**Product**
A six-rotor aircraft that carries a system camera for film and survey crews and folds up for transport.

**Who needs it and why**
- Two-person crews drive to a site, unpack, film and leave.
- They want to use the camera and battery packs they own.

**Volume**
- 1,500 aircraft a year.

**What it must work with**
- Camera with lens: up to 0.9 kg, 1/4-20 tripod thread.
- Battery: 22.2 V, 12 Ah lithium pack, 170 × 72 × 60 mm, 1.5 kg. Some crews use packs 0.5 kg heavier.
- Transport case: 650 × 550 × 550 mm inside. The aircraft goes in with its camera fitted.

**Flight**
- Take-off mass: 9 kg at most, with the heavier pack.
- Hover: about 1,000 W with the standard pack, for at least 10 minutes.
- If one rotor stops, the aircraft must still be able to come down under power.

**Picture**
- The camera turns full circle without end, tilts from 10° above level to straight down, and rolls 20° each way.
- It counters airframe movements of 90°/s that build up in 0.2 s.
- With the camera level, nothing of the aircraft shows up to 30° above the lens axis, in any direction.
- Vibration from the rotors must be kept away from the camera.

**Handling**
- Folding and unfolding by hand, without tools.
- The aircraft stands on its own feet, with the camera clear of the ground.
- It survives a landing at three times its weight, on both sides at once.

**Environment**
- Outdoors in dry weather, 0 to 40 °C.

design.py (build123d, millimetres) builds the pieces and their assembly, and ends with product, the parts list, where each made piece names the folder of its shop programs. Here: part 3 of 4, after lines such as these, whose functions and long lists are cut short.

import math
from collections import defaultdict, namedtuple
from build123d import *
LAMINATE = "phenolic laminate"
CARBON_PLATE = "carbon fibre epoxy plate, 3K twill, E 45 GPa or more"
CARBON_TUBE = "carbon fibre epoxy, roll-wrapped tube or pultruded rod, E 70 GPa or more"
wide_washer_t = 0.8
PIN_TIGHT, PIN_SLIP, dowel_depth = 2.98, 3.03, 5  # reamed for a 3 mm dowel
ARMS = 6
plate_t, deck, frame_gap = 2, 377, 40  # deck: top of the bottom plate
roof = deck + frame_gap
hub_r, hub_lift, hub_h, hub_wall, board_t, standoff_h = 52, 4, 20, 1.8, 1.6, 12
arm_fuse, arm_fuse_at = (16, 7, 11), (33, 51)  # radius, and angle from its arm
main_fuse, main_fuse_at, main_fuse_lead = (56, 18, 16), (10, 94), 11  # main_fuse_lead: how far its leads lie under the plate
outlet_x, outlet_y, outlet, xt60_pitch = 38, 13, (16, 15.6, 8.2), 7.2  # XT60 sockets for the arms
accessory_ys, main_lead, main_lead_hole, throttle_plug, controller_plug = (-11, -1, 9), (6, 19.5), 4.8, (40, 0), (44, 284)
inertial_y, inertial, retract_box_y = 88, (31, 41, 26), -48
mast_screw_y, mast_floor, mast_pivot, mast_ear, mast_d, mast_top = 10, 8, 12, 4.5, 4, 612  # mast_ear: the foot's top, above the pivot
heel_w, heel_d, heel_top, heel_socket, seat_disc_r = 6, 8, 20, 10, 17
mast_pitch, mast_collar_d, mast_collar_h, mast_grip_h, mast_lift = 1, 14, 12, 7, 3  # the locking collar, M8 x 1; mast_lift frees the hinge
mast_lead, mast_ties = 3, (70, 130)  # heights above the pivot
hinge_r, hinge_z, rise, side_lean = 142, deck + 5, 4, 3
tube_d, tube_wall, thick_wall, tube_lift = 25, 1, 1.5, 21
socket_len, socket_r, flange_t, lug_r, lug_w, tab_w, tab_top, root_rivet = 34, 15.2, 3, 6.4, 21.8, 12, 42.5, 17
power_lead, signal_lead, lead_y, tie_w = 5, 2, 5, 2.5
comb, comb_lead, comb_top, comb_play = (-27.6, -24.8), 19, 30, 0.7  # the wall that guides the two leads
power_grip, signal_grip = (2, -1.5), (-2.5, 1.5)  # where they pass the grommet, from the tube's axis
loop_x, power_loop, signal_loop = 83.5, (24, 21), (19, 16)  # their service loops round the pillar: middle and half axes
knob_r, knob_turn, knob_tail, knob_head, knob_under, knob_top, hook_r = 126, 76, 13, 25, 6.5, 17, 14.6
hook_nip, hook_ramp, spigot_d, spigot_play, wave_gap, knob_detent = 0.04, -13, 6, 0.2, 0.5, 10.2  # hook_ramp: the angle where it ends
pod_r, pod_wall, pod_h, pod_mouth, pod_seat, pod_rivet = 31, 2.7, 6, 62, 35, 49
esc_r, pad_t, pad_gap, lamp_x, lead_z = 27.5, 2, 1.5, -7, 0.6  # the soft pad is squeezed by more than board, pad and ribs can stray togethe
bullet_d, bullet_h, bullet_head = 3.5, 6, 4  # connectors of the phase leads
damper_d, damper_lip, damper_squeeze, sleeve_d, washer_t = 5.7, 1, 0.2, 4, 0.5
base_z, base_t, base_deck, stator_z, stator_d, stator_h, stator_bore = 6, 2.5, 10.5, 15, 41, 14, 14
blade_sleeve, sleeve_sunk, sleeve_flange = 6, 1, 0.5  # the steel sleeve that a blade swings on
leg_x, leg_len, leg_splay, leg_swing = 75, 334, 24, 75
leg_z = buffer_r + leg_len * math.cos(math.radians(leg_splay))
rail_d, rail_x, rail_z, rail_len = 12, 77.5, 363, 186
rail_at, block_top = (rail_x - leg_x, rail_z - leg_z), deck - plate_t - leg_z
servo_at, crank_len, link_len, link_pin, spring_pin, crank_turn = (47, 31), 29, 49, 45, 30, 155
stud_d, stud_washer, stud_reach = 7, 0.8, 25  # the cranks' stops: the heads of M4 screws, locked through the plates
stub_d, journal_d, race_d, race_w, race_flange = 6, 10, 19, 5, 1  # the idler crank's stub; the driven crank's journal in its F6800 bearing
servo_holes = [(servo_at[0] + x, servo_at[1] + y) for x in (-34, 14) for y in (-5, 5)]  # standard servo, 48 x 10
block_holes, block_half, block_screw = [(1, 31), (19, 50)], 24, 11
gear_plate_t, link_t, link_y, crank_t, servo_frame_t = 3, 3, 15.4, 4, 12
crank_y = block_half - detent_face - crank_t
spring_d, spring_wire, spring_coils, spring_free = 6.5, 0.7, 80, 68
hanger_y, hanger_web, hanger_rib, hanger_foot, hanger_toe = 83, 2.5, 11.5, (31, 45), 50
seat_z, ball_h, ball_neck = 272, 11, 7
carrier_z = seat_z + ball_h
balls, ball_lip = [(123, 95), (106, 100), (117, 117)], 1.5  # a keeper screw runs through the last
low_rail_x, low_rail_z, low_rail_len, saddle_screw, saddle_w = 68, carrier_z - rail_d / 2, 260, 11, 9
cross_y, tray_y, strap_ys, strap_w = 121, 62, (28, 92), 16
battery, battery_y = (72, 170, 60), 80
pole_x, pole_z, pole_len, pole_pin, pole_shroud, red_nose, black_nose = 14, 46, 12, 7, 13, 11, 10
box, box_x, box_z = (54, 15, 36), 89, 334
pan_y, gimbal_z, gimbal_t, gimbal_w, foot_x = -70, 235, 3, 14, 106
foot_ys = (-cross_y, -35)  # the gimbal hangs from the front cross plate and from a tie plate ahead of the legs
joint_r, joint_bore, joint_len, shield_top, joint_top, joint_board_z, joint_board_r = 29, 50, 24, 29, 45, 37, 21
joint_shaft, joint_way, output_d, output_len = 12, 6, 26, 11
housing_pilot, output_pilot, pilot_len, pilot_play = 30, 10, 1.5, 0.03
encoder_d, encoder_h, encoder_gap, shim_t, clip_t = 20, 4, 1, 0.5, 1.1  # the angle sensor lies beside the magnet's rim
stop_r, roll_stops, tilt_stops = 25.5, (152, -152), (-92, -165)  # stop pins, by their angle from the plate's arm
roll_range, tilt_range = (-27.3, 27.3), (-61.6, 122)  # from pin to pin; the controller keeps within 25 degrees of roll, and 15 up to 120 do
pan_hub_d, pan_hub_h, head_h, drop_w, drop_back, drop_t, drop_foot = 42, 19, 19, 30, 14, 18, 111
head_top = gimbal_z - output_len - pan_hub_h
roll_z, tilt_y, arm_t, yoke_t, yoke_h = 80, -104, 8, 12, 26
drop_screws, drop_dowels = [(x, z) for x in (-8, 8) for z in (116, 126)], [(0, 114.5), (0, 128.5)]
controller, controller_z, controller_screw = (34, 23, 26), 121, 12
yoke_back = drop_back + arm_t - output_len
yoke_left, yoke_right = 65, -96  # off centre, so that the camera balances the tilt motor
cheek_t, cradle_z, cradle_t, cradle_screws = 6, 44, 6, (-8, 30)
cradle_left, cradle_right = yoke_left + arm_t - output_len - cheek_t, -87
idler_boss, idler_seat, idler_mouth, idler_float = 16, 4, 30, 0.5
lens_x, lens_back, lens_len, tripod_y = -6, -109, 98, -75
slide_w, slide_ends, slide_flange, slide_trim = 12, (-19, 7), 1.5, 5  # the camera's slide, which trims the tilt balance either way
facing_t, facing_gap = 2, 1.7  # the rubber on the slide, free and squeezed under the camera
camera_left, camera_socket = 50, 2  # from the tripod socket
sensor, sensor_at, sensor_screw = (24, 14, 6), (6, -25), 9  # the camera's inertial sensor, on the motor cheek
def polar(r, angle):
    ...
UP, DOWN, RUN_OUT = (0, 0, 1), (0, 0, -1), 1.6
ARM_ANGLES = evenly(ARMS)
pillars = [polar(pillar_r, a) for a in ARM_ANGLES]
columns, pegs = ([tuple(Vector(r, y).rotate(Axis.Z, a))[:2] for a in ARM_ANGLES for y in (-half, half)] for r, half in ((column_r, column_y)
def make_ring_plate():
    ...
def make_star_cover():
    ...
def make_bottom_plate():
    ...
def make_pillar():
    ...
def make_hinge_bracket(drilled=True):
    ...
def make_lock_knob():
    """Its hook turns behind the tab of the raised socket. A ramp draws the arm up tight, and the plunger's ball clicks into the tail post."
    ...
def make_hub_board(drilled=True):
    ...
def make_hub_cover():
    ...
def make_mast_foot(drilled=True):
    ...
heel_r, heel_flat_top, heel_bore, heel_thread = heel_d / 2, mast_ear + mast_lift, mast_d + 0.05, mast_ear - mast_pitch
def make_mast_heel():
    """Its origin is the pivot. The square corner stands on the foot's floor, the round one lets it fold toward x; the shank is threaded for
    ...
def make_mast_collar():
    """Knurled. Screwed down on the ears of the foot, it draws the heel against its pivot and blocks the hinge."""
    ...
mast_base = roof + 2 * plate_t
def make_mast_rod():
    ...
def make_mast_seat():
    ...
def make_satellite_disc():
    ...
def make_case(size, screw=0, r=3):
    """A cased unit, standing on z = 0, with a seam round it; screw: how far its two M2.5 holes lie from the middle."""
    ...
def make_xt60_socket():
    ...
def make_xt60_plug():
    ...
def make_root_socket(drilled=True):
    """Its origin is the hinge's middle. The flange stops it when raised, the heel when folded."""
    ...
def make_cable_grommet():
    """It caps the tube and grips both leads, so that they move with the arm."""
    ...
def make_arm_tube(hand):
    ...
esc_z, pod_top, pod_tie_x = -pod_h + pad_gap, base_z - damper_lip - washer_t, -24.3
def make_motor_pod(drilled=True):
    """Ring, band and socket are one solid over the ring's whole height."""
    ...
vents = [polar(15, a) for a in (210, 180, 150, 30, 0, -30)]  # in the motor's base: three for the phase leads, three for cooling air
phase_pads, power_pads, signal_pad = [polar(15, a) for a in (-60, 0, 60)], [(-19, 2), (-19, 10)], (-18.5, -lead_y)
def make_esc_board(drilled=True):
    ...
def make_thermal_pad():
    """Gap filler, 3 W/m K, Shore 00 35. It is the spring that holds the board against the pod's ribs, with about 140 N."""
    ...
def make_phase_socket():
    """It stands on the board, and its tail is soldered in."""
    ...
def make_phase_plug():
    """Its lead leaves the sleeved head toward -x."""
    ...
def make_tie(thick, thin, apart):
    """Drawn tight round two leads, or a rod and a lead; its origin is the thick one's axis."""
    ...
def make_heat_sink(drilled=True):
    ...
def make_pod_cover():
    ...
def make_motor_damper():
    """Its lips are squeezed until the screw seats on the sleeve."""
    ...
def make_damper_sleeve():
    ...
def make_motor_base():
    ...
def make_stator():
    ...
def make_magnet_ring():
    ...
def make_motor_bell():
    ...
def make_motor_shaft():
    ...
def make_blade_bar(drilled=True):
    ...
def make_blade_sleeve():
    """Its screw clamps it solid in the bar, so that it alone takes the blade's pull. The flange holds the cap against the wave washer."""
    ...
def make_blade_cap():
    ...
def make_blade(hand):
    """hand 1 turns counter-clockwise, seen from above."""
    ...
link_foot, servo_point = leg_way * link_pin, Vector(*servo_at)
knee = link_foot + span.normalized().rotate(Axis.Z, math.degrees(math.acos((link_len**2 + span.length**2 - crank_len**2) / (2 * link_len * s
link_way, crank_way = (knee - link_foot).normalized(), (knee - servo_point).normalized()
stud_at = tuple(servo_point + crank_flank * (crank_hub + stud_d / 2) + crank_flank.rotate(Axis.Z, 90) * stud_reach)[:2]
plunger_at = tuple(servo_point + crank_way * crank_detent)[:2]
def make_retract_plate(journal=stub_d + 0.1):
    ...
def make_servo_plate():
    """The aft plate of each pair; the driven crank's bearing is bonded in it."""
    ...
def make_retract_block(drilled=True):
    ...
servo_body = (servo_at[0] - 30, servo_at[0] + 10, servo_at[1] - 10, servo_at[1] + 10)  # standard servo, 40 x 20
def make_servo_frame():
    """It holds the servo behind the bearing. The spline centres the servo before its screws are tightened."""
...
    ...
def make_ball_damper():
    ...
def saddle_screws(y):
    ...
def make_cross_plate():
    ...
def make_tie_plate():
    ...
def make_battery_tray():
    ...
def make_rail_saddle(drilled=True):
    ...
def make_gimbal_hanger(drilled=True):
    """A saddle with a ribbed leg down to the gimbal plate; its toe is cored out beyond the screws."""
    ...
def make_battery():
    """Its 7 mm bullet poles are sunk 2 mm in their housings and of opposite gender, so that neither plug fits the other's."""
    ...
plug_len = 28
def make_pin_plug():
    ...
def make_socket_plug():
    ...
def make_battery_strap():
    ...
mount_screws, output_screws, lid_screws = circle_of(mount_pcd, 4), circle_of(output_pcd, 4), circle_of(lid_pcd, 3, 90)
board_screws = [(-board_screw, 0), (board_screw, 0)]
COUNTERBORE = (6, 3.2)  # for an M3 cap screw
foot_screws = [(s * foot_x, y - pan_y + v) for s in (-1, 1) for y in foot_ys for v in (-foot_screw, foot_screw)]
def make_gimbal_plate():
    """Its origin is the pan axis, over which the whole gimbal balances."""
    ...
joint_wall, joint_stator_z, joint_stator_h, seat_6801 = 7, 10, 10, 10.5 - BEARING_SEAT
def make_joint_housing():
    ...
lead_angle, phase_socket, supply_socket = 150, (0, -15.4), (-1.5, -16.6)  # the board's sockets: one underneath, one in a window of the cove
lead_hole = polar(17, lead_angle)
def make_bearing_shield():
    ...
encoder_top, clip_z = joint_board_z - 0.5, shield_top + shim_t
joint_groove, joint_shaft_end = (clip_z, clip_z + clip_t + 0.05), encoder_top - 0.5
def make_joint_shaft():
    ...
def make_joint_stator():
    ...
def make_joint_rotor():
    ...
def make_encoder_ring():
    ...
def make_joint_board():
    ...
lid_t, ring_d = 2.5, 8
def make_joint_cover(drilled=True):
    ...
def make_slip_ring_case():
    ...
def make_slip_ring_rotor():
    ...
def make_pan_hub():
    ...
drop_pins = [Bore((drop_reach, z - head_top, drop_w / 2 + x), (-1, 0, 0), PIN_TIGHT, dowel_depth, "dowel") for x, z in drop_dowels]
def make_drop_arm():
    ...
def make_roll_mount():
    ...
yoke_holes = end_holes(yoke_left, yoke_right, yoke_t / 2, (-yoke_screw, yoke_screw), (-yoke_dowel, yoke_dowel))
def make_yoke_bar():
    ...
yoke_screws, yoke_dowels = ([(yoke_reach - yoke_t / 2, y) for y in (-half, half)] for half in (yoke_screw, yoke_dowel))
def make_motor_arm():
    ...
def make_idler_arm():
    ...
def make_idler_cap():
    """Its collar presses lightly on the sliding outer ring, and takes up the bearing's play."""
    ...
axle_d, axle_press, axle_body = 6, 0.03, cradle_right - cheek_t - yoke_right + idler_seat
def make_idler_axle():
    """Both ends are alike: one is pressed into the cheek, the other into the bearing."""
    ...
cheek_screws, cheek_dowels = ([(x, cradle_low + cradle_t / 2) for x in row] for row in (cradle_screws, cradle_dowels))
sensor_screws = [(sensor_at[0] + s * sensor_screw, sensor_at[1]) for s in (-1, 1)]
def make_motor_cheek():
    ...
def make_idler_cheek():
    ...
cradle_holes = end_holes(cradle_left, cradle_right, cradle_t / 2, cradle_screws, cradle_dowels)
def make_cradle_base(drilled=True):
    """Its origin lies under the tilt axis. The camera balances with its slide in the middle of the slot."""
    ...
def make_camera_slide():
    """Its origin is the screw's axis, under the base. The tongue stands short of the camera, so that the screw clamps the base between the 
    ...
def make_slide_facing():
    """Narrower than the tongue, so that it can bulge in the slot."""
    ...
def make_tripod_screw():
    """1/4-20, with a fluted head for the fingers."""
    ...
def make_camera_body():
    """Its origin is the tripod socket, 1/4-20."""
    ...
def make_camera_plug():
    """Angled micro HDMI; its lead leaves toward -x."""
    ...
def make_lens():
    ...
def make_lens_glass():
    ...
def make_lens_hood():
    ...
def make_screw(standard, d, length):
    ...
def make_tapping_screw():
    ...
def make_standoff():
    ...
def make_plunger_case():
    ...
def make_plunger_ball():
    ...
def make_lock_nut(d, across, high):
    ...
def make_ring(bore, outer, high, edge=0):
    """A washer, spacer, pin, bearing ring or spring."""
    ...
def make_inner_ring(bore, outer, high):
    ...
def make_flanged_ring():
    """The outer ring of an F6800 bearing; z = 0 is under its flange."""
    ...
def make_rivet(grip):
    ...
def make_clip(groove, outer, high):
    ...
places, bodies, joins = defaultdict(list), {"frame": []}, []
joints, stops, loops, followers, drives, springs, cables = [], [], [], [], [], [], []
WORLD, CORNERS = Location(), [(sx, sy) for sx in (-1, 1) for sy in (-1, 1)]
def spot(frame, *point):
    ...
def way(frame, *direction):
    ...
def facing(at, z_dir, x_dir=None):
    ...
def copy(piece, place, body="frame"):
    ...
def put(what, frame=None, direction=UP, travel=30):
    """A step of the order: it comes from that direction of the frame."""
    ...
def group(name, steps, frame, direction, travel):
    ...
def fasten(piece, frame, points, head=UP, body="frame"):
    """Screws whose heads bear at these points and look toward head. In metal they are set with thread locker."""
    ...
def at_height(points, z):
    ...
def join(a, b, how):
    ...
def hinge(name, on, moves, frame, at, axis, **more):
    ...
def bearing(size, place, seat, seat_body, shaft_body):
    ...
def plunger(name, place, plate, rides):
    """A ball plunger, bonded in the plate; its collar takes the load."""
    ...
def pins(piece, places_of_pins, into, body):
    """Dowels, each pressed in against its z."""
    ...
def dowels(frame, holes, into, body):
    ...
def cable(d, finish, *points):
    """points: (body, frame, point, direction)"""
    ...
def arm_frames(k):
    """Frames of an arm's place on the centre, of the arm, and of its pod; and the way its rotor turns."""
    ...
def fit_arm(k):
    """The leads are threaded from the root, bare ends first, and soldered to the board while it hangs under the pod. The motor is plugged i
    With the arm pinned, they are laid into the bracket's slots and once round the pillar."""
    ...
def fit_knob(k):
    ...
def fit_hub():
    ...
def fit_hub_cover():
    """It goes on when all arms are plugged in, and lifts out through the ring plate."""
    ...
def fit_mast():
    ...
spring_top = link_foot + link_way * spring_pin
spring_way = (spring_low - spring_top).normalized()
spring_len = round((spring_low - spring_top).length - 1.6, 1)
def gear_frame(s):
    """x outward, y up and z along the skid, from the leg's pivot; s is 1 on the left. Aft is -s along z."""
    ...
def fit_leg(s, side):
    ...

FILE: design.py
def fit_gear(s, side):
    """Built from the servo's side forward. The driven crank's bearing is pressed on at the bench, and then slides into its bonded seat."""
    gear, aft, outer = gear_frame(s), -s, block_half + gear_plate_t
    leg, link, crank = f"{side} leg", f"{side} link", f"{side} crank"
    back, ahead = (0, 0, aft), (0, 0, -aft)
    layer = lambda e, near, t, at=(0, 0, 0), x_dir=(1, 0, 0): gear * facing(Vector(at) + Vector(0, 0, near if e > 0 else -near - t), UP, x_dir)
    servo = lambda x_dir: gear * facing((*servo_at, aft * servo_face), back, x_dir)
    leg_steps = fit_leg(s, side)
    links = [copy("Link", layer(e, link_y, link_t, link_foot, link_way), link) for e in (aft, -aft)]
    cranks = [copy(piece, gear * facing((*servo_at, e * crank_y), (0, 0, e), crank_way), crank) for piece, e in (("Crank", aft), ("Idler crank", -aft))]
    anchor, knee_pin = copy("Spring pin", gear * Pos(*spring_top) * Pos(0, 0, -18), link), copy("Knee pin", gear * Pos(*knee) * Pos(0, 0, -22.5), crank)
    stub, plates = copy("Crank stub", layer(-aft, crank_y, 10, servo_point), crank), []
    race = gear * facing((*servo_at, aft * block_half), back)
    rings = [copy("Crank bearing outer ring", race), copy("Crank bearing inner ring", race * Pos(0, 0, -race_flange), crank)]
    for k, (piece, e) in enumerate((("Servo plate", aft), ("Retract plate", -aft))):
        plate, inward, outward = copy(piece, layer(e, block_half, gear_plate_t)), (0, 0, -e), (0, 0, e)
        under, over = (copy("Washer M4", layer(e, near, stud_washer, stud_at)) for near in (block_half - stud_washer, outer))
        stud, nut = copy("Stop stud", gear * facing((*stud_at, e * (block_half - stud_washer)), inward)), copy("Lock nut M4", gear * facing((*stud_at, e * (outer + stud_washer)), outward))
        detent = plunger(f"{side} ball {k + 1}", gear * facing((*plunger_at, e * block_half), inward), plate, cranks[k])
        join(anchor, links[k], "press"), join(knee_pin, cranks[k], "press")
        stops.append({"joint": f"{side} retract", "at": 0, "between": [cranks[k], stud]})
        fitted = [put(plate), put(under, gear, inward, 5), put(stud, gear, inward, 14), put(over, gear, outward, 10), put(nut, gear, outward, 10), detent]
        if e == aft:
            join(rings[0], plate, "glue"), join(rings[1], cranks[k], "press")
        plates.append(group(f"{side} plate {k + 1}", fitted, gear, outward, 12))
    washers = [copy("Washer M5", layer(e, outer, 1)) for e in (aft, -aft)]
    spacers = [copy("Pivot spacer", gear * facing((0, 0, e * block_half), (0, 0, -e))) for e in (aft, -aft)]
    block, rail = copy("Retract block", gear * Pos(0, 0, -block_half)), copy("Upper rail", gear * facing((*rail_at, -rail_len / 2), UP, (0, 1, 0)))
    case, output = copy("Servo case", servo((1, 0, 0))), copy("Servo output", servo(crank_way), crank)
    join(stub, cranks[1], "press"), join(rail, block, "glue")
    steps = [put(block), *plates[0], put(copy("Servo frame", layer(aft, outer, servo_frame_t)), gear, back, 10), fasten("Cap screw M3x20", gear, at_height(block_holes, aft * (outer + servo_frame_t)), back),
             *group(f"{side} driven crank", [put(cranks[0]), put(rings, gear, back, 8), put(knee_pin, gear, ahead, 8)], gear, ahead, 50),
             put([case, output], gear, back, 25), fasten("Cap screw M3x10", gear, at_height(servo_holes, aft * (outer + servo_frame_t + 2.5)), back),
             put(copy("Crank washer", layer(aft, crank_y - wide_washer_t, wide_washer_t, servo_point), crank), gear, ahead, 8), fasten("Button screw M3x12", gear, [(*servo_at, aft * (crank_y - wide_washer_t))], ahead, crank),
             put(spacers[0], gear, ahead, 20), *group(f"{side} leg set", [*leg_steps, put(links[0], gear, back, 8), put(anchor, gear, ahead, 8), put(links[1], gear, ahead, 8)], gear, ahead, 50),
             put(spacers[1], gear, ahead, 20), *group(f"{side} idler crank", [put(cranks[1]), put(stub, gear, ahead, 8)], gear, ahead, 8),
             *plates[1], fasten("Button screw M3x8", gear, at_height(block_holes, -aft * outer), ahead), put(washers[0], gear, back, 10), put(washers[1], gear, ahead, 10),
             fasten("Cap screw M5x65", gear, [(0, 0, -aft * (outer + 1))], ahead), put(copy("Lock nut M5", gear * facing((0, 0, aft * (outer + 1)), back)), gear, back, 12), put(rail, gear, ahead, 130)]
    for e in (-1, 1):  # the hangers, with their flats outward
        frame = facing((s * rail_x, e * (hanger_y - hanger_web), rail_z), (0, e, 0), (-e, 0, 0))
        hand = -e * s
        hanger, plug = copy("Frame hanger A" if hand > 0 else "Frame hanger B", frame), copy("Rail plug", facing((s * rail_x, e * rail_len / 2, rail_z), (0, -e, 0)))
        join(hanger, rail, "clamp"), join(plug, rail, "press")
        steps += [put(hanger, frame, UP, 30), fasten("Cap screw M2.5x10", frame, [(-12 * hand, -3.75, hanger_mid)], (0, -1, 0)), put(plug, frame, UP, 10)]
    start = spring_top + spring_way * 1.5
    spring = copy("Leg spring", gear * facing(start, spring_way), leg)
    springs.append({"copy": spring, "from": [link, spot(gear, *start)], "to": [leg, spot(gear, *(start + spring_way * spring_len))]})
    hinge(f"{side} retract", "frame", crank, gear, servo_point, UP, range=[0, crank_turn])
    hinge(leg, "frame", leg, gear, (0, 0, 0), UP, range=[-0.8, leg_swing])  # it dips as the crank passes centre
    hinge(link, crank, link, gear, knee, UP)
    loops.append({"between": [link, leg], "at": spot(gear, *link_foot), "axis": way(gear, *UP)})
    drives.append({"joint": f"{side} retract", "by": [case, output], "rated": 1.2, "peak": 2, "speed": 60, "brake": False})
    return [*group(f"{side} gear", [*steps, put(spring, gear, (1, 0, 0), 20)], WORLD, DOWN, 30), fasten("Cap screw M3x25", WORLD, [(s * rail_x, y, deck) for y in (-block_screw, block_screw)])]


def fit_payload_frame():
    rails = [copy("Lower rail", facing((s * low_rail_x, -low_rail_len / 2, low_rail_z), (0, 1, 0), DOWN)) for s in (-1, 1)]
    steps = []
    for plate, place, y, saddle in (("Cross plate", Pos(0, 0, carrier_z), cross_y, "Rail saddle"), ("Battery tray", Pos(0, 0, carrier_z), tray_y, "Rail saddle"),
                                    ("Tie plate", Pos(0, foot_ys[1], carrier_z), foot_ys[1], "Gimbal hanger"), ("Cross plate", Pos(0, 0, carrier_z) * Rot(0, 0, 180), -cross_y, "Gimbal hanger")):
        steps += [put(copy(plate, place), WORLD, UP, 10)] if steps else [put(copy(plate, place)), put(rails, WORLD, DOWN, 10)]
        saddles = [copy(saddle, facing((s * low_rail_x, y, low_rail_z), (0, -s, 0), (s, 0, 0))) for s in (-1, 1)]
        steps += [put(saddles, WORLD, DOWN, 15), fasten("Button screw M2.5x8", WORLD, at_height(saddle_screws(y), carrier_z + plate_t))]
    for e in (-1, 1):
        plugs = [copy("Rail plug", facing((s * low_rail_x, e * low_rail_len / 2, low_rail_z), (0, -e, 0))) for s in (-1, 1)]
        for pair in zip(plugs, rails):
            join(*pair, "press")
        steps.append(put(plugs, WORLD, (0, e, 0), 10))
    dampers = [copy("Ball damper", Pos(sx * x, sy * y, seat_z + ball_h / 2)) for sx, sy in CORNERS for x, y in balls]
    seats = [copy("Damper seat", Pos(0, 0, seat_z - plate_t / 2) * Rot(180 * (sy < 0), 180 * (sx < 0), 0) * Pos(0, 0, -plate_t / 2)) for sx, sy in CORNERS]
    # A keeper at each corner rests on the lips of its ball, and catches the frame if the balls tear out
    corners, over, under = [(sx * balls[-1][0], sy * balls[-1][1]) for sx, sy in CORNERS], carrier_z + plate_t + ball_lip, seat_z - plate_t - ball_lip - wide_washer_t
    keepers = [put([copy("Keeper washer", Pos(*p, over)) for p in corners], WORLD, UP, 5), fasten("Button screw M3x25", WORLD, at_height(corners, over + wide_washer_t)),
               put([copy("Keeper washer", Pos(*p, under)) for p in corners], WORLD, DOWN, 8), put([copy("Lock nut M3", facing((*p, under), DOWN)) for p in corners], WORLD, DOWN, 8)]
    return [*steps, put(dampers, WORLD, DOWN, 10), put(seats, WORLD, DOWN, 10), *keepers]


def line(size, place, piece, body):
    """A bush where a lead passes through metal."""
    join(bush := copy(f"Cable bush {size}", place, body), piece, "glue")
    return put(bush, place, UP, 12)


def fit_joint(name, frame, on, moves, **more):
    """One direct drive. Returns its steps, up to the closed cover."""
    housing, shield, stator = copy("Joint housing", frame, on), copy("Bearing shield", frame, on), copy("Joint stator", frame * Pos(0, 0, joint_stator_z), on)
    shaft, rotor, ring = copy("Joint shaft", frame, moves), copy("Joint rotor", frame * Pos(0, 0, joint_stator_z), moves), copy("Encoder ring", frame, moves)
    near, far = bearing(6801, frame, housing, on, moves), bearing(6801, frame * Pos(0, 0, joint_len), shield, on, moves)
    shim, clip = copy("Joint shim", frame * Pos(0, 0, shield_top), moves), copy("Joint clip", frame * Pos(0, 0, clip_z), moves)
    cover, board = copy("Joint cover", frame, on), copy("Joint driver board", frame * Pos(0, 0, joint_board_z), on)
    join(stator, housing, "glue"), join(rotor, shaft, "glue"), join(ring, shaft, "glue"), join(clip, shaft, "snap"), join(near[1], shaft, "press"), join(far[1], shaft, "press")
    hinge(name, on, moves, frame, (0, 0, 0), UP, **more)
    drives.append({"joint": name, "by": [stator, rotor], "rated": 0.3, "peak": 0.55, "speed": 300, "brake": False})  # 0.29 N m/A, 11 ohm: 2 A at stall; the speed is the controller's limit
    return [put(housing), put(near, frame, DOWN, 8), put(stator, frame, UP, 20), put(shaft, frame, DOWN, 42), put(rotor, frame, UP, 30), put(shield, frame, UP, 18), put(far, frame, UP, 16),
            line(7, frame * Pos(*lead_hole, shield_top - 6), shield, on), put(shim, frame, UP, 10), {"put": [clip], "path": [[9 * v for v in way(frame, -1, 0, 0)], [10 * v for v in way(frame, *UP)]]}, put(ring, frame, UP, 8),
            *group(name + " lid", [put(cover), put(board, frame, DOWN, 12), fasten("Cap screw M2x6", frame, at_height(board_screws, joint_board_z), DOWN, on)], frame, UP, 12),
            fasten("Cap screw M2x12", frame, at_height(lid_screws, shield_top + lid_t), UP, on)]


PAN = Pos(0, pan_y, gimbal_z)
ROLL = facing((0, drop_back + arm_t, roll_z), (0, 1, 0), (-1, 0, 0))
TILT = facing((yoke_left + arm_t, tilt_y, roll_z), (1, 0, 0), (0, 1, 0))
CAMERA = Pos(lens_x, tripod_y, cradle_z)
sunk_at = COUNTERBORE[1] - arm_t  # where a housing's screws bear in its arm


LEFT, RIGHT, AFT, FORE = (1, 0, 0), (-1, 0, 0), (0, 1, 0), (0, -1, 0)


def fit_mount(piece, place, joint, angles, body):
    """The plate that a joint's housing is piloted in, with its stop pins."""
    plate = copy(piece, place, body)
    stop_pins = pins("Stop pin", [place * Pos(*polar(stop_r, a)) for a in angles], plate, body)
    return [*group(f"{piece} set", [put(plate), *stop_pins], joint, DOWN, 25), fasten("Cap screw M3x10", joint, at_height(mount_screws, sunk_at), DOWN, body)], [step["put"][0] for step in stop_pins]


def cheek_frame(x):
    return facing((x, tilt_y, roll_z), LEFT, AFT)


def fit_cradle():
    inside, outside, floor = cheek_frame(cradle_left), cheek_frame(cradle_right - cheek_t), Pos(0, tilt_y, cradle_z - cradle_t)
    near, base, far = copy("Motor cheek", inside, "cradle"), copy("Cradle base", floor, "cradle"), copy("Idler cheek", outside, "cradle")
    axle = copy("Idler axle", outside * Pos(0, 0, -axle_body / 2), "cradle")
    join(axle, far, "press")
    return [*group("motor cheek set", [put(near), line(10, inside * facing((0, 0, 4), DOWN), near, "cradle")], WORLD, RIGHT, 10),
            fasten("Cap screw M3x10", TILT, at_height(output_screws, COUNTERBORE[1] - output_len - cheek_t), DOWN, "cradle"),
            put(copy("Camera sensor", inside * facing((*sensor_at, 0), DOWN, (1, 0, 0)), "cradle"), WORLD, RIGHT, 10), fasten("Cap screw M2.5x10", inside, at_height(sensor_screws, -sensor[2]), DOWN, "cradle"),
            *group("cradle base set", [put(base), *dowels(floor, cradle_holes, base, "cradle")], WORLD, RIGHT, 10), fasten("Button screw M3x12", inside, at_height(cheek_screws, cheek_t), UP, "cradle"),
            *group("idler cheek set", [put(far), put(axle, WORLD, RIGHT, 8)], WORLD, RIGHT, 10), fasten("Button screw M3x12", outside, at_height(cheek_screws, 0), DOWN, "cradle")]


def fit_gimbal():
    pan = fit_joint("pan", PAN, "frame", "drop arm")
    case, rotor, coupling = copy("Slip ring case", PAN), copy("Slip ring rotor", PAN, "drop arm"), copy("Slip ring coupling", PAN * Pos(0, 0, joint_shaft_end - 6), "drop arm")
    join(case, "Joint cover-1", "glue"), join(coupling, "Joint shaft-1", "press"), join(rotor, coupling, "press")  # the soft sleeve lets the rotor float, and lift out with the cover
    roll, tilt = fit_joint("roll", ROLL, "drop arm", "yoke", range=list(roll_range)), fit_joint("tilt", TILT, "yoke", "cradle", range=list(tilt_range))
    motor_arm, tilt_pins = fit_mount("Motor arm", facing((yoke_left + arm_t, tilt_y, roll_z), RIGHT, AFT), TILT, tilt_stops, "yoke")
    roll_mount, roll_pins = fit_mount("Roll mount", facing((0, drop_back + arm_t, roll_z), FORE, UP), ROLL, roll_stops, "drop arm")
    tilt += [*motor_arm, *fit_cradle()]
    idler, across, side = facing((yoke_right, tilt_y, roll_z), RIGHT, AFT), facing((0, yoke_back, roll_z), FORE, LEFT), facing((-drop_w / 2, pan_y, head_top), LEFT, AFT)
    arm, cap, bar, drop = copy("Idler arm", idler, "yoke"), copy("Idler cap", idler * Pos(0, 0, idler_boss), "yoke"), copy("Yoke bar", across, "yoke"), copy("Drop arm", side, "drop arm")
    rings = [copy(f"Bearing 626 {ring} ring", idler * Pos(0, 0, idler_seat), body) for ring, body in (("outer", "yoke"), ("inner", "cradle"))]
    join(cap, arm, "press"), join(rings[1], "Idler axle-1", "press")
    for joint, ends, stop_pins, piece in (("roll", roll_range, roll_pins, bar), ("tilt", tilt_range[::-1], tilt_pins, "Motor cheek-1")):
        stops.extend({"joint": joint, "at": end, "between": [piece, pin]} for end, pin in zip(ends, stop_pins))
    yoke_points, box_seat = lambda x: [(x, tilt_y + u, roll_z + v) for u, v in yoke_screws], facing((0, drop_back + arm_t, controller_z), AFT, LEFT)
    roll += [*roll_mount, *group("yoke bar set", [put(bar), *dowels(across, yoke_holes, bar, "yoke"), line("10 long", across * Pos(0, 0, yoke_t - 10), bar, "yoke")], WORLD, FORE, 10),
             fasten("Cap screw M3x14", ROLL, at_height(output_screws, COUNTERBORE[1] - output_len - yoke_t), DOWN, "yoke")]
    return [*pan, put(coupling, PAN, UP, 20), put([case, rotor], PAN, UP, 20), put(copy("Gimbal plate", PAN * Pos(0, 0, -gimbal_t)), WORLD, DOWN, 15), fasten("Button screw M3x8", PAN, at_height(mount_screws, -gimbal_t), DOWN),
            put(copy("Pan hub", Pos(0, pan_y, head_top), "drop arm"), WORLD, DOWN, 10), *group("drop arm set", [put(drop), *dowels(side, drop_pins, drop, "drop arm")], WORLD, DOWN, 10),
            fasten("Cap screw M3x45", Pos(0, pan_y, head_top), at_height(output_screws, -head_h), DOWN, "drop arm"),
            *group("roll unit", roll, WORLD, AFT, 8), fasten("Cap screw M3x10", WORLD, [(x, drop_back - sunk_at, z) for x, z in drop_screws], AFT, "drop arm"),
            put(copy("Gimbal controller", box_seat, "drop arm"), WORLD, UP, 40), fasten("Cap screw M2.5x30", box_seat, [(s * controller_screw, 0, controller[2]) for s in (-1, 1)], UP, "drop arm"),
            *group("tilt unit", tilt, WORLD, LEFT, 8), fasten("Cap screw M3x10", WORLD, yoke_points(yoke_left - sunk_at), LEFT, "yoke"),
            put(arm, WORLD, RIGHT, 15), fasten("Cap screw M3x10", WORLD, yoke_points(yoke_right + sunk_at), RIGHT, "yoke"), put(rings, idler, UP, 15), put(cap, idler, UP, 8)]


def fit_camera():
    front_end = facing((lens_x, lens_back - lens_len, roll_z), (0, -1, 0), (1, 0, 0))
    body, lens = copy("Camera body", CAMERA, "cradle"), copy("Lens", front_end * Pos(0, 0, -lens_len), "cradle")
    glass, hood = copy("Lens glass", front_end, "cradle"), copy("Lens hood", front_end, "cradle")
    slide = copy("Camera slide", under := CAMERA * Pos(0, 0, -cradle_t), "cradle")
    join(rubber := copy("Slide facing", under * Pos(0, 0, cradle_t - facing_gap), "cradle"), slide, "glue")
    join(glass, lens, "glue")  # the lens is bought whole, with its glass behind a threaded ring
    bayonet = lambda part: put(part, front_end, UP, 10) | {"turn": {"at": spot(front_end, 0, 0, 0), "axis": way(front_end, *UP), "angle": 60}}
    join(plug := copy("Camera plug", CAMERA * facing((camera_left, camera_socket, roll_z - cradle_z), LEFT, AFT), "cradle"), body, "press")  # its sprung shell grips, and a hand pulls it
    return [{"group": "camera", "steps": [put(body), bayonet(lens), put(glass, front_end, UP, 15), bayonet(hood)]}, {"put": ["@camera"], "path": [[0, 0, 5], [0, -130, 0]]}, {"put": [plug], "path": [[5, 0, 0], [0, 0, 50]]},
            *group("camera slide set", [put(slide), put(rubber, under, UP, 5)], CAMERA, DOWN, 12),
            fasten("Tripod screw 6.35x12", under, [(0, 0, -slide_flange)], DOWN, "cradle")]  # ISO 1222 lets 4.5 enter the camera


def stick(piece, place, to):
    join(unit := copy(piece, place), to, "glue")  # on double-sided foam tape
    return put(unit, place, UP, 20)


def fit_battery():
    pack = copy("Battery", Pos(0, battery_y, carrier_z + plate_t))
    straps = [copy("Battery strap", Pos(0, y, carrier_z)) for y in strap_ys]
    plugs = [copy(piece, facing((s * pole_x, battery_y + battery[1] / 2, carrier_z + plate_t + pole_z), (0, 1, 0))) for piece, s in (("Main plug red", 1), ("Main plug black", -1))]
    for strap, plug in zip(straps, plugs):
        join(strap, pack, "tie"), join(plug, pack, "press")  # hook-and-loop straps and sprung contacts, undone by hand
    return [put(pack, WORLD, (0, 1, 0), 180), {"put": straps, "in_place": "wound"}, put(plugs, WORLD, (0, 1, 0), 15)]


def fit_all():
    steps = [put(copy("Bottom plate", Pos(0, 0, deck - plate_t))), put([copy("Hinge bracket", Rot(0, 0, a) * Pos(hinge_r, 0, hinge_z)) for a in ARM_ANGLES], WORLD, UP, 10),
             put([copy("Pillar", Pos(*p, deck)) for p in pillars], WORLD, UP, 10), fasten("Cap screw M2.5x8", WORLD, at_height(columns + pillars, deck - plate_t), DOWN), *fit_hub(),
             *fit_gear(1, "left"), *fit_gear(-1, "right"), stick("Inertial unit", Pos(0, inertial_y, deck), "Bottom plate-1"), stick("Retract controller", facing((0, retract_box_y, deck - plate_t), DOWN, (0, 1, 0)), "Bottom plate-1"),
             stick("Main fuse", facing((*main_fuse_at, deck - plate_t), DOWN, (0, 1, 0)), "Bottom plate-1")]
    for k in range(ARMS):
        steps += fit_arm(k)
    ring = [put(copy("Ring plate", Pos(0, 0, roof))), *[step for k in range(ARMS) for step in fit_knob(k)]]
    steps += [*fit_hub_cover(), *group("top", ring, WORLD, UP, 20), top_screws := fasten("Cap screw M2.5x8", WORLD, at_height(columns, roof + plate_t))]
    stops.extend({"joint": f"lock {k + 1}", "at": knob_turn, "between": [f"Lock knob-{k + 1}", top_screws["put"][2 * k + 1]]} for k in range(ARMS))
    steps += [*group("star", [put(copy("Star cover", Pos(0, 0, roof + plate_t))), *fit_mast()], WORLD, UP, 15), fasten("Cap screw M2.5x8", WORLD, at_height(pillars, mast_base))]
    steps += [*group("payload frame", fit_payload_frame(), WORLD, DOWN, 300), fasten("Button screw M2.5x8", WORLD, [(sx * x, sy * y, seat_z - plate_t) for sx, sy in CORNERS for x, y in seat_screws], DOWN)]
    steps += [*group("gimbal", fit_gimbal(), WORLD, DOWN, 70), fasten("Cap screw M2.5x8", PAN, at_height(foot_screws, -gimbal_t), DOWN), *fit_camera()]
    box_place = lambda s: facing((s * box_x, -hanger_y, box_z), (0, -1, 0), (1, 0, 0))
    return [*steps, stick("Flight controller", box_place(1), "Frame hanger A-1"), stick("Power unit", box_place(-1), "Frame hanger B-2"), *fit_battery()]


# Supply rails
#   22.2 V from the battery, 45 A in hover and 144 A at the peak: two 8 AWG main leads to the hub board, with plugs of opposite gender. The anti-spark plug is the isolator;
#   the slow 200 A fuse in the red lead opens only on a short. A guarded switch on the pilot's transmitter stops all six rotors.
#     Six 22.2 V outlets, each behind a 30 A fuse: coaxial 14 AWG lead through the arm to the speed controller, which reads its shunt and thermistor and holds its supply to 22.5 A (500 W).
#     The 40 A of the peak torque flow only in bridge and phases, while the rotor speeds up at a duty under 0.56; three leads with bullet plugs carry them to the stator.
#     Three fused 22.2 V accessory outlets: retract controller (2 A, 5 A fuse), power unit (1 A, 5 A fuse) and gimbal (7 A fuse; each motor takes 1 A at its rated torque; its driver measures the current, and allows the 2 A of the peak for two seconds).
#   7.4 V, 3 A from the power unit to the flight controller, whose bus feeds 5 V to the inertial unit and on to the satellite disc.
#   6 V, 5 A from the retract controller: both servos, by three-core leads that carry their pulse too.
#   Gimbal: 22.2 V and bus to the pan driver, and through the slip ring (four ways for each pole, 8 A; two for the bus, two for video) to the gimbal controller.
#     From there to the roll driver and the tilt driver, and through both hollow shafts to the camera and its inertial sensor (5 V). Each driver reads its ring magnet and feeds its stator.
#   Signals: flight controller to the hub board, and from there a two-core lead with latching plugs to each speed controller; flight controller to retract controller, pan driver and slip ring. No motor has a brake.
X, Y, Z, NX, NY, NZ = (1, 0, 0), (0, 1, 0), (0, 0, 1), (-1, 0, 0), (0, -1, 0), (0, 0, -1)


def lay_arm_cables(k):
    station, arm, pod, _ = arm_frames(k)
    name, z, board = f"arm {k + 1}", deck + hub_lift + board_t + outlet[2] / 2, esc_z + board_t
    # Both leads run straight in the tube, tied in the pod and gripped by the grommet. They slide in the bracket's slots, and lie once round the pillar between the plates.
    # Folding draws 34 mm out of these loops, which give 47 mm before the thick lead is down to a radius of three diameters
    guide = hinge_z + comb_lead
    for d, colour, start, (a, b), (u, v), s, end in ((power_lead, "black", (outlet_x + 16, outlet_y), power_loop, power_grip, 1, power_pads[0]), (signal_lead, "orange", throttle_plug, signal_loop, signal_grip, -1, signal_pad)):
        ways = [(t, *polar(1, 90 - t)) for t in range(0, 361, 45)]
        loop = [("frame", station, (loop_x + a * x, b * y, z + (guide - z) * t / 360), (a * y, -b * x, (guide - z) / math.tau * (0 < t < 360))) for t, x, y in ways]
        cable(d, f"{colour} rubber", ("frame", station, (*start, z), X), *loop, *[("frame", station, (hinge_r + x, s * lead_y, guide), X) for x in comb],
              *[(name, arm, (x, u, tube_lift + v), X) for x in (-flange_t - 1.5, -1)], (name, arm, (root_rivet, s * 3, tube_lift - s * 4.5), X),
              *[(name, pod, (x, s * lead_y, lead_z), X) for x in (-pod_rivet, pod_tie_x, end[0] - 1)])
    # The phase leads hang slack, clear of the motor's dampers, and let it be held aside for plugging in
    for (x, y), vent, colour in zip(phase_pads, vents, ("red", "black", "yellow")):
        cable(2.6, f"{colour} rubber", (name, pod, (x - 4, y, board + bullet_h + 1.5), (-1, 0, -0.4)), (name, pod, (vent[0] + 0.6, vent[1], base_deck), (-0.3, -y / 150, 1)), (name, pod, (*vent, stator_z - 2), (-0.15, 0, 1)))


def lay(d, colour, *points, body="frame", frame=WORLD):
    cable(d, f"{colour} rubber", *[(body, frame, p, t) for p, t in points])


def lay_cables():
    for k in range(ARMS):
        lay_arm_cables(k)
    under, plug_end, box_front = deck + hub_lift, deck + hub_lift - outlet[0] - 8, -hanger_y - box[1] / 2
    ring_top = gimbal_z + joint_top + 12
    terminal = (battery_y + battery[1] / 2 + plug_len, carrier_z + plate_t + pole_z)
    for s, colour in ((1, "red"), (-1, "black")):
        hub_end = [((s * main_lead[0], main_lead[1], under), NZ), ((s * 8, main_lead[1] + 22, under - 21), Y)]
        pack_end = [((s * pole_x, terminal[0], terminal[1] + 42), Y), ((s * pole_x, terminal[0] + 21, terminal[1] + 21), NZ), ((s * pole_x, *terminal), NY)]
        fuse_ends = [((main_fuse_at[0], main_fuse_at[1] + e * main_fuse[0] / 2, deck - plate_t - main_fuse_lead), Y) for e in (-1, 1)]
        for part in [[*hub_end, fuse_ends[0]], [fuse_ends[1], *pack_end]] if s > 0 else [[*hub_end, *pack_end]]:  # the red lead is fused
            lay(6, colour, *part)
        for core, dz in (("orange", 0), ("red", -1.5), ("brown", -3)):
            lay(1.5, core, ((s * 18, retract_box_y, 371 + dz), (s, 0, 0)), ((s * 48, -20, 367 + dz), Y), ((s * 54, 40, 359 + dz), (0.2 * s, 1, -0.2)), ((s * (leg_x + servo_body[0]), 58, leg_z + servo_at[1] + dz), (s, 0, 0)))
    lay(2.5, "red", ((0, accessory_ys[0], plug_end), NZ), ((0, -28, plug_end - 8), NY), ((0, retract_box_y, deck - plate_t - 10), Z))
    lay(2.5, "red", ((-3, accessory_ys[1], plug_end), NZ), ((-16, -8, plug_end - 9), (-1, -1, 0)), ((-42, -70, 340), (-0.3, -1, -0.1)), ((box[0] / 2 - box_x, box_front, 338), NX))
    lay(3, "black", ((3, accessory_ys[2], plug_end), NZ), ((17, 2, plug_end - 10), (1, -1, 0)), ((14, -60, 326), (-0.4, -1, -0.6)), ((-1.5, pan_y, ring_top), NZ))
    inner = box_x - box[0] / 2
    lay(2.2, "black", ((inner, box_front, 335), NX), ((18, -84, 318), (-1, 0.4, -0.9)), ((2, pan_y, ring_top), NZ))  # bus and video, flight controller to slip ring
    lay(3, "black", ((-inner, box_front, 326), X), ((0, box_front - 14, 322), X), ((inner, box_front, 326), X))  # bus, power unit to flight controller
    lay(2.5, "orange", ((inner, box_front, 338), NX), ((30, -76, 352), (-0.6, 0.6, 0.5)), ((10, retract_box_y - 11, 370), Y))
    lay(3, "orange", ((inner, box_front, 343), NX), ((13, -83, 366), (-0.25, 0.2, 1)), ((*polar(66, controller_plug[1]), 385), (-0.24, 0.97, 0.1)), ((*polar(*controller_plug), 385), (-0.24, 0.97, 0)))  # throttle signals to the hub board
    lay(3, "black", ((inner, box_front, 348), NX), ((-4, -84, 370), (-0.2, 0, 1)), ((-8, -60, 403), Y), ((-4, 40, 403), Y), ((0, inertial_y - inertial[1] / 2, 400), Y))
    for s in (-1, 1):  # the receiver's two aerials hang free
        side = box_x + box[0] / 2
        lay(1.1, "grey", ((side, box_front + 2 * s, box_z - 8), X), ((side + 20 + s, box_front + 3 * s, box_z - 50), (0.1, 0, -1)), ((side + 23 + 2 * s, box_front + 4 * s, box_z - 135), NZ))
    # The mast's lead stands in a bow behind the foot, which is 38 mm longer than the folded mast needs
    pivot, beside = mast_base + mast_pivot, (mast_d + mast_lead) / 2
    cable(mast_lead, "black rubber", ("frame", WORLD, (0, inertial_y - 12, deck + inertial[2]), Z), ("frame", WORLD, (4, inertial_y - 16, pivot + 20), (0.3, -0.3, 1)), ("frame", WORLD, (22, 46, pivot + 34), (0.5, -1, -0.2)),
          ("frame", WORLD, (24, 16, pivot + 18), (-0.4, -1, 0)), *[("mast", WORLD, (0, beside, pivot + z), Z) for z in (mast_ties[0] - 8, mast_ties[1] + 8)], ("mast", WORLD, (0, 23, mast_top + 2.2), Z))
    socket_top = joint_board_z + board_t + 4
    into_pan = lambda x: [(spot(PAN, x, supply_socket[1], z), NZ) for z in (joint_top + 4, socket_top)]
    lay(2.2, "black", ((inner, box_front, 332), NX), ((22, -96, 312), (-1, 0, -1)), *into_pan(1.2))  # the pan driver's bus
    lay(2.2, "red", ((-3, accessory_ys[2], plug_end), NZ), ((-14, 4, plug_end - 10), (-1, -0.6, 0)), ((-27, -14, 347), (-0.2, -1, -0.1)), ((-20, -80, 322), (0.4, -0.8, -0.8)), *into_pan(-1.2))  # and its supply
    # from the slip ring down the drop arm to the gimbal controller, and on through the hollow shafts
    back = drop_back + arm_t
    cable(3, "black rubber", ("drop arm", PAN, (0, 0, joint_shaft_end - 5), NZ), ("drop arm", WORLD, (0, pan_y, head_top - head_h), NZ), ("drop arm", WORLD, (13, pan_y + 12, head_top - head_h - 13), (0.6, 1, 0)),
          ("drop arm", WORLD, (19, -20, 160), (0, 1, -0.7)), ("drop arm", WORLD, (30, back, 126), (0, 1, -0.3)), ("drop arm", WORLD, (17, back + 16, 122), NX))
    for x, colour in ((-1, "red"), (1, "black")):  # roll driver
        lay(2, colour, ((-5 - x, back + controller[2], 124), Y), ((-3 - x, back + joint_top + 9, 106), NZ), *[(spot(ROLL, x, supply_socket[1], z), NY) for z in (joint_top + 2, socket_top)], body="drop arm")
    outer = yoke_left + arm_t + joint_top
    driver = lambda x: [("yoke", TILT, (x, supply_socket[1], z), NZ) for z in (joint_top + 2, socket_top)]
    shaft = lambda x, y: [("yoke", TILT, (x, y, joint_top + 2), NZ), ("cradle", TILT, (x, y, -output_len - cheek_t + 1), NZ)]
    camera = [*shaft(0.9, 0.9), ("cradle", CAMERA, (camera_left + 4, camera_socket - 7, roll_z - cradle_z), Y)]
    inertia = [*shaft(-0.9, -0.9), ("cradle", cheek_frame(cradle_left), (0, sensor_at[1] + sensor[1] / 2, -sensor[2] + 1), NY)]
    for k, (colour, end) in enumerate((("red", driver(-1)), ("black", driver(1)), ("black", inertia), ("black", camera))):  # the tilt driver's supply and bus, the inertial sensor, and video and release
        dz, (u, v) = 1.7 * (k - 1.5), polar(1.25, 45 + 90 * k)
        cable(1.6, f"{colour} rubber", ("drop arm", WORLD, (5, back + controller[2], 122 + 2 * dz), Y), ("drop arm", WORLD, (8, back + joint_top + 11 - dz, 102), NZ), ("drop arm", ROLL, (u, v, joint_top + 2), NZ),
              ("yoke", ROLL, (u, v, -output_len - yoke_t), NZ), ("yoke", WORLD, (14, yoke_back - yoke_t - 11, roll_z + dz), X), ("yoke", WORLD, (yoke_left + 4, -20, roll_z + 18 + dz), (1, -0.6, 0)),
              ("yoke", WORLD, (outer + 9, tilt_y + 24, roll_z + 3 * dz), NY), *end)
    # A gimbal motor's three leads lie side by side as a ribbon, and run a third of the way round under the board, so that they are plugged in before the cover goes on
    for frame, body in ((PAN, "frame"), (ROLL, "drop arm"), (TILT, "yoke")):
        lay(1.1, "red", ((*lead_hole, joint_stator_z + joint_stator_h + 2), Z), ((*lead_hole, shield_top), Z), *[((*polar(17, lead_angle + a), shield_top + 4.5), (*polar(1, lead_angle + a + 90), 0)) for a in (18, 55)],
            ((phase_socket[0] - 3, phase_socket[1], joint_board_z - 1.1), X), body=body, frame=frame)


def copies(piece, shape):
    return [place * shape for place in places[piece]]


def made(folder, material, finish):
    return {"folder": folder, "material": material, "finish": finish}


def carbon(folder, stock):
    return made(folder, LAMINATE, CARBON) | {"order": stock}


def unit(name, finish, grams, **more):
    return {"bought": name, "finish": finish, "grams": grams, **more}


def each(joint, value):
    return {joint.format(k + 1): value for k in range(ARMS)}


def spin(turns):
    return each("rotor {}", 360 * turns)


def legs(angle):
    return {"left retract": angle, "right retract": angle}


NYLON, ALUMINIUM = "PA6-GF30", "aluminium 6061-T6"
CARBON, BLACK, RED, WHITE, BLADE = "#1b1b1d plastic", "#151516 plastic", "#d5282c plastic", "#f0f0f0 plastic", "#a6a196 plastic"
ANODISED, RUBBER = "#202023 anodised aluminium", "black rubber"
PLUNGER = "smooth ball plunger with collar 5 x 6, 1 mm travel, 6 to 12 N"
CRANK_BEARING = "flanged ball bearing F6800-2RS, 10 x 19 x 5, static rating 840 N"

if __name__ == "__main__":
    order = fit_all()
    lay_cables()
    assembly = Compound(children=[
        *copies("Bottom plate", make_bottom_plate()),  # Bottom plate
        *copies("Ring plate", make_ring_plate()),  # Ring plate
        *copies("Star cover", make_star_cover()),  # Star cover
        *copies("Pillar", make_pillar()),  # Pillar
        *copies("Hinge bracket", make_hinge_bracket()),  # Hinge bracket
        *copies("Lock knob", make_lock_knob()),  # Lock knob
        *copies("Hub board", make_hub_board()),  # Hub board
        *copies("Hub cover", make_hub_cover()),  # Hub cover
        *copies("Mast foot", make_mast_foot()),  # Mast foot

        *copies("Mast heel", make_mast_heel()),  # Mast heel
        *copies("Mast collar", make_mast_collar()),  # Mast collar
        *copies("Mast rod", make_mast_rod()),  # Mast rod
        *copies("Mast seat", make_mast_seat()),  # Mast seat
        *copies("Root socket", make_root_socket()),  # Root socket
        *copies("Cable grommet", make_cable_grommet()),  # Cable grommet
        *copies("Arm tube CCW", make_arm_tube(1)),  # Arm tube CCW
        *copies("Arm tube CW", make_arm_tube(-1)),  # Arm tube CW
        *copies("Motor pod", make_motor_pod()),  # Motor pod
        *copies("Speed controller board", make_esc_board()),  # Speed controller board
        *copies("Thermal pad", make_thermal_pad()),  # Thermal pad
        *copies("Heat sink", make_heat_sink()),  # Heat sink
        *copies("Pod cover", make_pod_cover()),  # Pod cover
        *copies("Motor damper", make_motor_damper()),  # Motor damper
        *copies("Motor base", make_motor_base()),  # Motor base
        *copies("Motor bell", make_motor_bell()),  # Motor bell
        *copies("Motor shaft", make_motor_shaft()),  # Motor shaft
        *copies("Blade bar", make_blade_bar()),  # Blade bar
        *copies("Blade cap", make_blade_cap()),  # Blade cap
        *copies("Blade CCW", make_blade(1)),  # Blade CCW
        *copies("Blade CW", make_blade(-1)),  # Blade CW
        *copies("Retract plate", make_retract_plate()),  # Retract plate
        *copies("Servo plate", make_servo_plate()),  # Servo plate
        *copies("Retract block", make_retract_block()),  # Retract block
        *copies("Servo frame", make_servo_frame()),  # Servo frame
        *copies("Crank", make_crank()),  # Crank
        *copies("Idler crank", make_idler_crank()),  # Idler crank
        *copies("Link", make_link()),  # Link
        *copies("Leg holder", make_leg_holder()),  # Leg holder
        *copies("Pivot spacer", make_pivot_spacer()),  # Pivot spacer
        *copies("Leg tube", make_leg_tube()),  # Leg tube
        *copies("Skid tube", make_skid_tube()),  # Skid tube
        *copies("T-joint", make_tee_joint()),  # T-joint
        *copies("Spring collar", make_spring_collar()),  # Spring collar
        *copies("Skid buffer", make_skid_buffer()),  # Skid buffer
        *copies("Leg spring", make_ring(spring_d - 2 * spring_wire, spring_d, spring_len)),  # Leg spring
        *copies("Upper rail", make_upper_rail()),  # Upper rail
        *copies("Lower rail", make_lower_rail()),  # Lower rail
        *copies("Rail plug", make_rail_plug()),  # Rail plug
        *copies("Frame hanger A", make_frame_hanger(1)),  # Frame hanger A
        *copies("Frame hanger B", make_frame_hanger(-1)),  # Frame hanger B
        *copies("Damper seat", make_damper_seat()),  # Damper seat
        *copies("Ball damper", make_ball_damper()),  # Ball damper
        *copies("Cross plate", make_cross_plate()),  # Cross plate
        *copies("Tie plate", make_tie_plate()),  # Tie plate
        *copies("Battery tray", make_battery_tray()),  # Battery tray
        *copies("Rail saddle", make_rail_saddle()),  # Rail saddle
        *copies("Gimbal hanger", make_gimbal_hanger()),  # Gimbal hanger
        *copies("Gimbal plate", make_gimbal_plate()),  # Gimbal plate
        *copies("Joint housing", make_joint_housing()),  # Joint housing
        *copies("Bearing shield", make_bearing_shield()),  # Bearing shield
        *copies("Joint shaft", make_joint_shaft()),  # Joint shaft
        *copies("Joint driver board", make_joint_board()),  # Joint driver board
        *copies("Joint cover", make_joint_cover()),  # Joint cover
        *copies("Pan hub", make_pan_hub()),  # Pan hub
        *copies("Drop arm", make_drop_arm()),  # Drop arm
        *copies("Roll mount", make_roll_mount()),  # Roll mount
        *copies("Yoke bar", make_yoke_bar()),  # Yoke bar
        *copies("Motor arm", make_motor_arm()),  # Motor arm
        *copies("Idler arm", make_idler_arm()),  # Idler arm
        *copies("Idler cap", make_idler_cap()),  # Idler cap
        *copies("Idler axle", make_idler_axle()),  # Idler axle
        *copies("Motor cheek", make_motor_cheek()),  # Motor cheek
        *copies("Idler cheek", make_idler_cheek()),  # Idler cheek
        *copies("Cradle base", make_cradle_base()),  # Cradle base
        *copies("Camera slide", make_camera_slide()),  # Camera slide
        *copies("Motor stator", make_stator()),  # Motor stator
        *copies("Magnet ring", make_magnet_ring()),  # Magnet ring
        *copies("Joint stator", make_joint_stator()),  # Joint stator
        *copies("Joint rotor", make_joint_rotor()),  # Joint rotor
        *copies("Encoder ring", make_encoder_ring()),  # Encoder ring
        *copies("Servo case", make_servo_case()),  # Servo case
        *copies("Servo output", make_servo_output()),  # Servo output
        *copies("Slip ring case", make_slip_ring_case()),  # Slip ring case
        *copies("Slip ring rotor", make_slip_ring_rotor()),  # Slip ring rotor
        *copies("Slip ring coupling", make_ring(3.9, joint_way + 0.1, 6)),  # Slip ring coupling
        *copies("Satellite disc", make_satellite_disc()),  # Satellite disc
        *copies("Flight controller", make_case((box[0], box[2], box[1]))),  # Flight controller
        *copies("Power unit", make_case((box[0], box[2], box[1]))),  # Power unit
        *copies("Inertial unit", make_case(inertial)),  # Inertial unit
        *copies("Retract controller", make_case((22, 36, 10))),  # Retract controller
        *copies("Gimbal controller", make_case(controller, controller_screw)),  # Gimbal controller
        *copies("Camera sensor", make_case(sensor, sensor_screw, 2)),  # Camera sensor
        *copies("Battery", make_battery()),  # Battery
        *copies("Battery strap", make_battery_strap()),  # Battery strap
        *copies("Main plug red", make_pin_plug()),  # Main plug red
        *copies("Main plug black", make_socket_plug()),  # Main plug black
        *copies("XT60 socket", make_xt60_socket()),  # XT60 socket
        *copies("XT60 plug", make_xt60_plug()),  # XT60 plug
        *copies("Arm fuse", make_case(arm_fuse, r=2)),  # Arm fuse
        *copies("Main fuse", make_case(main_fuse)),  # Main fuse
        *copies("Phase socket", make_phase_socket()),  # Phase socket
        *copies("Phase plug", make_phase_plug()),  # Phase plug
        *copies("Lead tie", make_tie(power_lead, signal_lead, 2 * lead_y)),  # Lead tie
        *copies("Mast tie", make_tie(mast_d, mast_lead, (mast_d + mast_lead) / 2)),  # Mast tie
        *copies("Camera body", make_camera_body()),  # Camera body
        *copies("Lens", make_lens()),  # Lens
        *copies("Lens glass", make_lens_glass()),  # Lens glass
        *copies("Lens hood", make_lens_hood()),  # Lens hood
        *copies("Camera plug", make_camera_plug()),  # Camera plug
        *copies("Slide facing", make_slide_facing()),  # Slide facing
        *copies("Tripod screw 6.35x12", make_tripod_screw()),  # Tripod screw 6.35x12
        *copies("Hub spacer", make_ring(2.7, 6, hub_lift)),  # Hub spacer
        *copies("Hub standoff", make_standoff()),  # Hub standoff
        *copies("Plunger case", make_plunger_case()),  # Plunger case
        *copies("Plunger ball", make_plunger_ball()),  # Plunger ball
        *copies("Bearing 684 outer ring", make_ring(5.7, 9, 4, 0.3)),  # Bearing 684 outer ring
        *copies("Bearing 684 inner ring", make_inner_ring(4, 5.6, 4)),  # Bearing 684 inner ring
        *copies("Bearing 6801 outer ring", make_ring(15, 21, 5, 0.3)),  # Bearing 6801 outer ring
        *copies("Bearing 6801 inner ring", make_inner_ring(12, 14.9, 5)),  # Bearing 6801 inner ring
        *copies("Bearing 626 outer ring", make_ring(10.3, 19, 6, 0.3)),  # Bearing 626 outer ring
        *copies("Bearing 626 inner ring", make_inner_ring(6, 10.2, 6)),  # Bearing 626 inner ring
        *copies("Crank bearing outer ring", make_flanged_ring()),  # Crank bearing outer ring
        *copies("Crank bearing inner ring", make_inner_ring(journal_d, 12.9, race_w)),  # Crank bearing inner ring
        *copies("Motor clip", make_clip(3.2, 7, 0.6)),  # Motor clip
        *copies("Joint clip", make_clip(9, 18.5, clip_t)),  # Joint clip
        *copies("Joint shim", make_ring(joint_shaft + 0.1, 14, shim_t)),  # Joint shim
        *copies("Blade sleeve", make_blade_sleeve()),  # Blade sleeve
        *copies("Blade washer", make_ring(blade_sleeve + 0.2, 11, washer_t)),  # Blade washer
        *copies("Wave washer", make_ring(6.4, 11, wave_gap)),  # Wave washer
        *copies("Knob washer", make_ring(3.2, 12, wide_washer_t)),  # Knob washer
        *copies("Keeper washer", make_ring(3.2, 9, wide_washer_t)),  # Keeper washer
        *copies("Damper sleeve", make_damper_sleeve()),  # Damper sleeve
        *copies("Crank washer", make_ring(3.2, 9, wide_washer_t)),  # Crank washer
        *copies("Washer M3", make_ring(3.2, 7, washer_t)),  # Washer M3
        *copies("Washer M4", make_ring(4.3, 9, stud_washer)),  # Washer M4
        *copies("Washer M5", make_ring(5.3, 10, 1)),  # Washer M5
        *copies("Stop stud", make_screw("ISO4762", 4, 12)),  # Stop stud
        *copies("Stop pin", make_ring(0, 3, 16, 0.3)),  # Stop pin
        *copies("Dowel", make_ring(0, 3, 2 * dowel_depth, 0.3)),  # Dowel
        *copies("Cable bush 10", make_ring(7.5, output_pilot - 0.04, 4)),  # Cable bush 10
        *copies("Cable bush 10 long", make_ring(7.5, output_pilot - 0.04, 10)),  # Cable bush 10 long
        *copies("Cable bush 7", make_ring(5.6, 6.96, 6)),  # Cable bush 7
        *copies("Tube rivet", make_rivet(30)),  # Tube rivet
        *copies("Skid rivet", make_rivet(23)),  # Skid rivet
        *copies("Link pin", make_ring(0, 5, 36, 0.4)),  # Link pin
        *copies("Knee pin", make_ring(0, 4, 45, 0.4)),  # Knee pin
        *copies("Spring pin", make_ring(0, 3, 36, 0.3)),  # Spring pin
        *copies("Crank stub", make_ring(0, stub_d, 10, 0.5)),  # Crank stub
        *copies("Lock nut M3", make_lock_nut(3, 5.5, 4)),  # Lock nut M3
        *copies("Lock nut M4", make_lock_nut(4, 7, 5)),  # Lock nut M4
        *copies("Lock nut M5", make_lock_nut(5, 8, 6.2)),  # Lock nut M5
        *copies("Tapping screw 2.9x9.5", make_tapping_screw()),  # Tapping screw 2.9x9.5
        *copies("Cap screw M2x6", make_screw("ISO4762", 2, 6)),  # Cap screw M2x6
        *copies("Cap screw M2x12", make_screw("ISO4762", 2, 12)),  # Cap screw M2x12
        *copies("Cap screw M2.5x8", make_screw("ISO4762", 2.5, 8)),  # Cap screw M2.5x8
        *copies("Cap screw M2.5x10", make_screw("ISO4762", 2.5, 10)),  # Cap screw M2.5x10
        *copies("Cap screw M2.5x14", make_screw("ISO4762", 2.5, 14)),  # Cap screw M2.5x14
        *copies("Cap screw M2.5x30", make_screw("ISO4762", 2.5, 30)),  # Cap screw M2.5x30
        *copies("Cap screw M3x10", make_screw("ISO4762", 3, 10)),  # Cap screw M3x10
        *copies("Cap screw M3x14", make_screw("ISO4762", 3, 14)),  # Cap screw M3x14
        *copies("Cap screw M3x20", make_screw("ISO4762", 3, 20)),  # Cap screw M3x20
        *copies("Cap screw M3x22", make_screw("ISO4762", 3, 22)),  # Cap screw M3x22
        *copies("Cap screw M3x25", make_screw("ISO4762", 3, 25)),  # Cap screw M3x25
        *copies("Cap screw M3x45", make_screw("ISO4762", 3, 45)),  # Cap screw M3x45
        *copies("Cap screw M4x35", make_screw("ISO4762", 4, 35)),  # Cap screw M4x35
        *copies("Cap screw M5x65", make_screw("ISO4762", 5, 65)),  # Cap screw M5x65
        *copies("Button screw M2.5x6", make_screw("ISO7380", 2.5, 6)),  # Button screw M2.5x6
        *copies("Button screw M2.5x8", make_screw("ISO7380", 2.5, 8)),  # Button screw M2.5x8
        *copies("Button screw M3x8", make_screw("ISO7380", 3, 8)),  # Button screw M3x8
        *copies("Button screw M3x10", make_screw("ISO7380", 3, 10)),  # Button screw M3x10
        *copies("Button screw M3x12", make_screw("ISO7380", 3, 12)),  # Button screw M3x12
        *copies("Button screw M3x25", make_screw("ISO7380", 3, 25)),  # Button screw M3x25
    ])

    product = {
        "name": "Folding camera hexacopter",
        "yearly": 1500,
        "pieces": {
            "Bottom plate": carbon("bottom_plate", CARBON_PLATE),
            "Ring plate": carbon("ring_plate", CARBON_PLATE),
            "Star cover": carbon("star_cover", CARBON_PLATE),
            "Pillar": made("pillar", ALUMINIUM, ANODISED),
            "Hinge bracket": made("hinge_bracket", NYLON, BLACK),
            "Lock knob": made("lock_knob", NYLON, RED),
            "Hub board": made("hub_board", "FR4", "black plastic"),
            "Hub cover": made("hub_cover", "PC-ABS V0", BLACK),
            "Mast foot": made("mast_foot", ALUMINIUM, ANODISED),
            "Mast heel": made("mast_heel", ALUMINIUM, ANODISED) | {"threads": [{"male": True, "d": heel_d, "pitch": mast_pitch, "from": [0, 0, heel_top], "to": [0, 0, heel_thread]}]},
            "Mast collar": made("mast_collar", ALUMINIUM, ANODISED) | {"threads": [{"male": False, "d": heel_d, "pitch": mast_pitch, "from": [0, 0, 0], "to": [0, 0, mast_collar_h]}]},
            "Mast rod": carbon("mast_rod", CARBON_TUBE),
            "Mast seat": made("mast_seat", NYLON, BLACK),
            "Root socket": made("root_socket", NYLON, RED),
            "Cable grommet": made("cable_grommet", "rubber EPDM", RUBBER),
            "Arm tube CCW": carbon("arm_tube_ccw", CARBON_TUBE),
            "Arm tube CW": carbon("arm_tube_cw", CARBON_TUBE),
            "Motor pod": made("motor_pod", NYLON, RED),
            "Speed controller board": made("speed_controller_board", "FR4", "green plastic"),
            "Thermal pad": made("thermal_pad", "silicone", "grey rubber"),
            "Heat sink": made("heat_sink", "aluminium A380", "aluminium"),
            "Pod cover": made("pod_cover", NYLON, BLACK),
            "Motor damper": made("motor_damper", "rubber EPDM", RUBBER),
            "Motor base": made("motor_base", ALUMINIUM, "aluminium"),
            "Motor bell": made("motor_bell", ALUMINIUM, ANODISED),
            "Motor shaft": made("motor_shaft", "stainless steel 420", "stainless steel"),
            "Blade bar": made("blade_bar", ALUMINIUM, "#c8242a anodised aluminium"),
            "Blade cap": made("blade_cap", NYLON, RED),
            "Blade CCW": made("blade_ccw", NYLON, BLADE),
            "Blade CW": made("blade_cw", NYLON, BLADE),
            "Retract plate": carbon("retract_plate", CARBON_PLATE),
            "Servo plate": carbon("servo_plate", CARBON_PLATE),
            "Retract block": made("retract_block", ALUMINIUM, ANODISED),
            "Servo frame": made("servo_frame", ALUMINIUM, ANODISED),
            "Crank": made("crank", ALUMINIUM, ANODISED),
            "Idler crank": made("idler_crank", ALUMINIUM, ANODISED),
            "Link": made("link", ALUMINIUM, ANODISED),
            "Leg holder": made("leg_holder", ALUMINIUM, ANODISED),
            "Pivot spacer": made("pivot_spacer", "acetal (POM)", BLACK),
            "Leg tube": carbon("leg_tube", CARBON_TUBE),
            "Skid tube": carbon("skid_tube", CARBON_TUBE),
            "T-joint": made("t_joint", NYLON, BLACK),
            "Spring collar": made("spring_collar", NYLON, BLACK),
            "Skid buffer": made("skid_buffer", "rubber EPDM", RUBBER),
            "Leg spring": made("leg_spring", "stainless steel 304", "stainless steel"),
            "Upper rail": carbon("upper_rail", CARBON_TUBE),
            "Lower rail": carbon("lower_rail", CARBON_TUBE),
            "Rail plug": made("rail_plug", "rubber EPDM", RUBBER),
            "Frame hanger A": made("frame_hanger_a", NYLON, BLACK),
            "Frame hanger B": made("frame_hanger_b", NYLON, BLACK),
            "Damper seat": carbon("damper_seat", CARBON_PLATE),
            "Ball damper": made("ball_damper", "silicone", "dark grey rubber"),
            "Cross plate": carbon("cross_plate", CARBON_PLATE),
            "Tie plate": carbon("tie_plate", CARBON_PLATE),
            "Battery tray": carbon("battery_tray", CARBON_PLATE),
            "Rail saddle": made("rail_saddle", NYLON, BLACK),
            "Gimbal hanger": made("gimbal_hanger", NYLON, BLACK),
            "Gimbal plate": carbon("gimbal_plate", CARBON_PLATE),
            "Joint housing": made("joint_housing", ALUMINIUM, ANODISED),
            "Bearing shield": made("bearing_shield", ALUMINIUM, ANODISED),
            "Joint shaft": made("joint_shaft", "aluminium 7075-T6", ANODISED),
            "Joint driver board": made("joint_driver_board", "FR4", "green plastic"),
            "Joint cover": made("joint_cover", NYLON, BLACK),
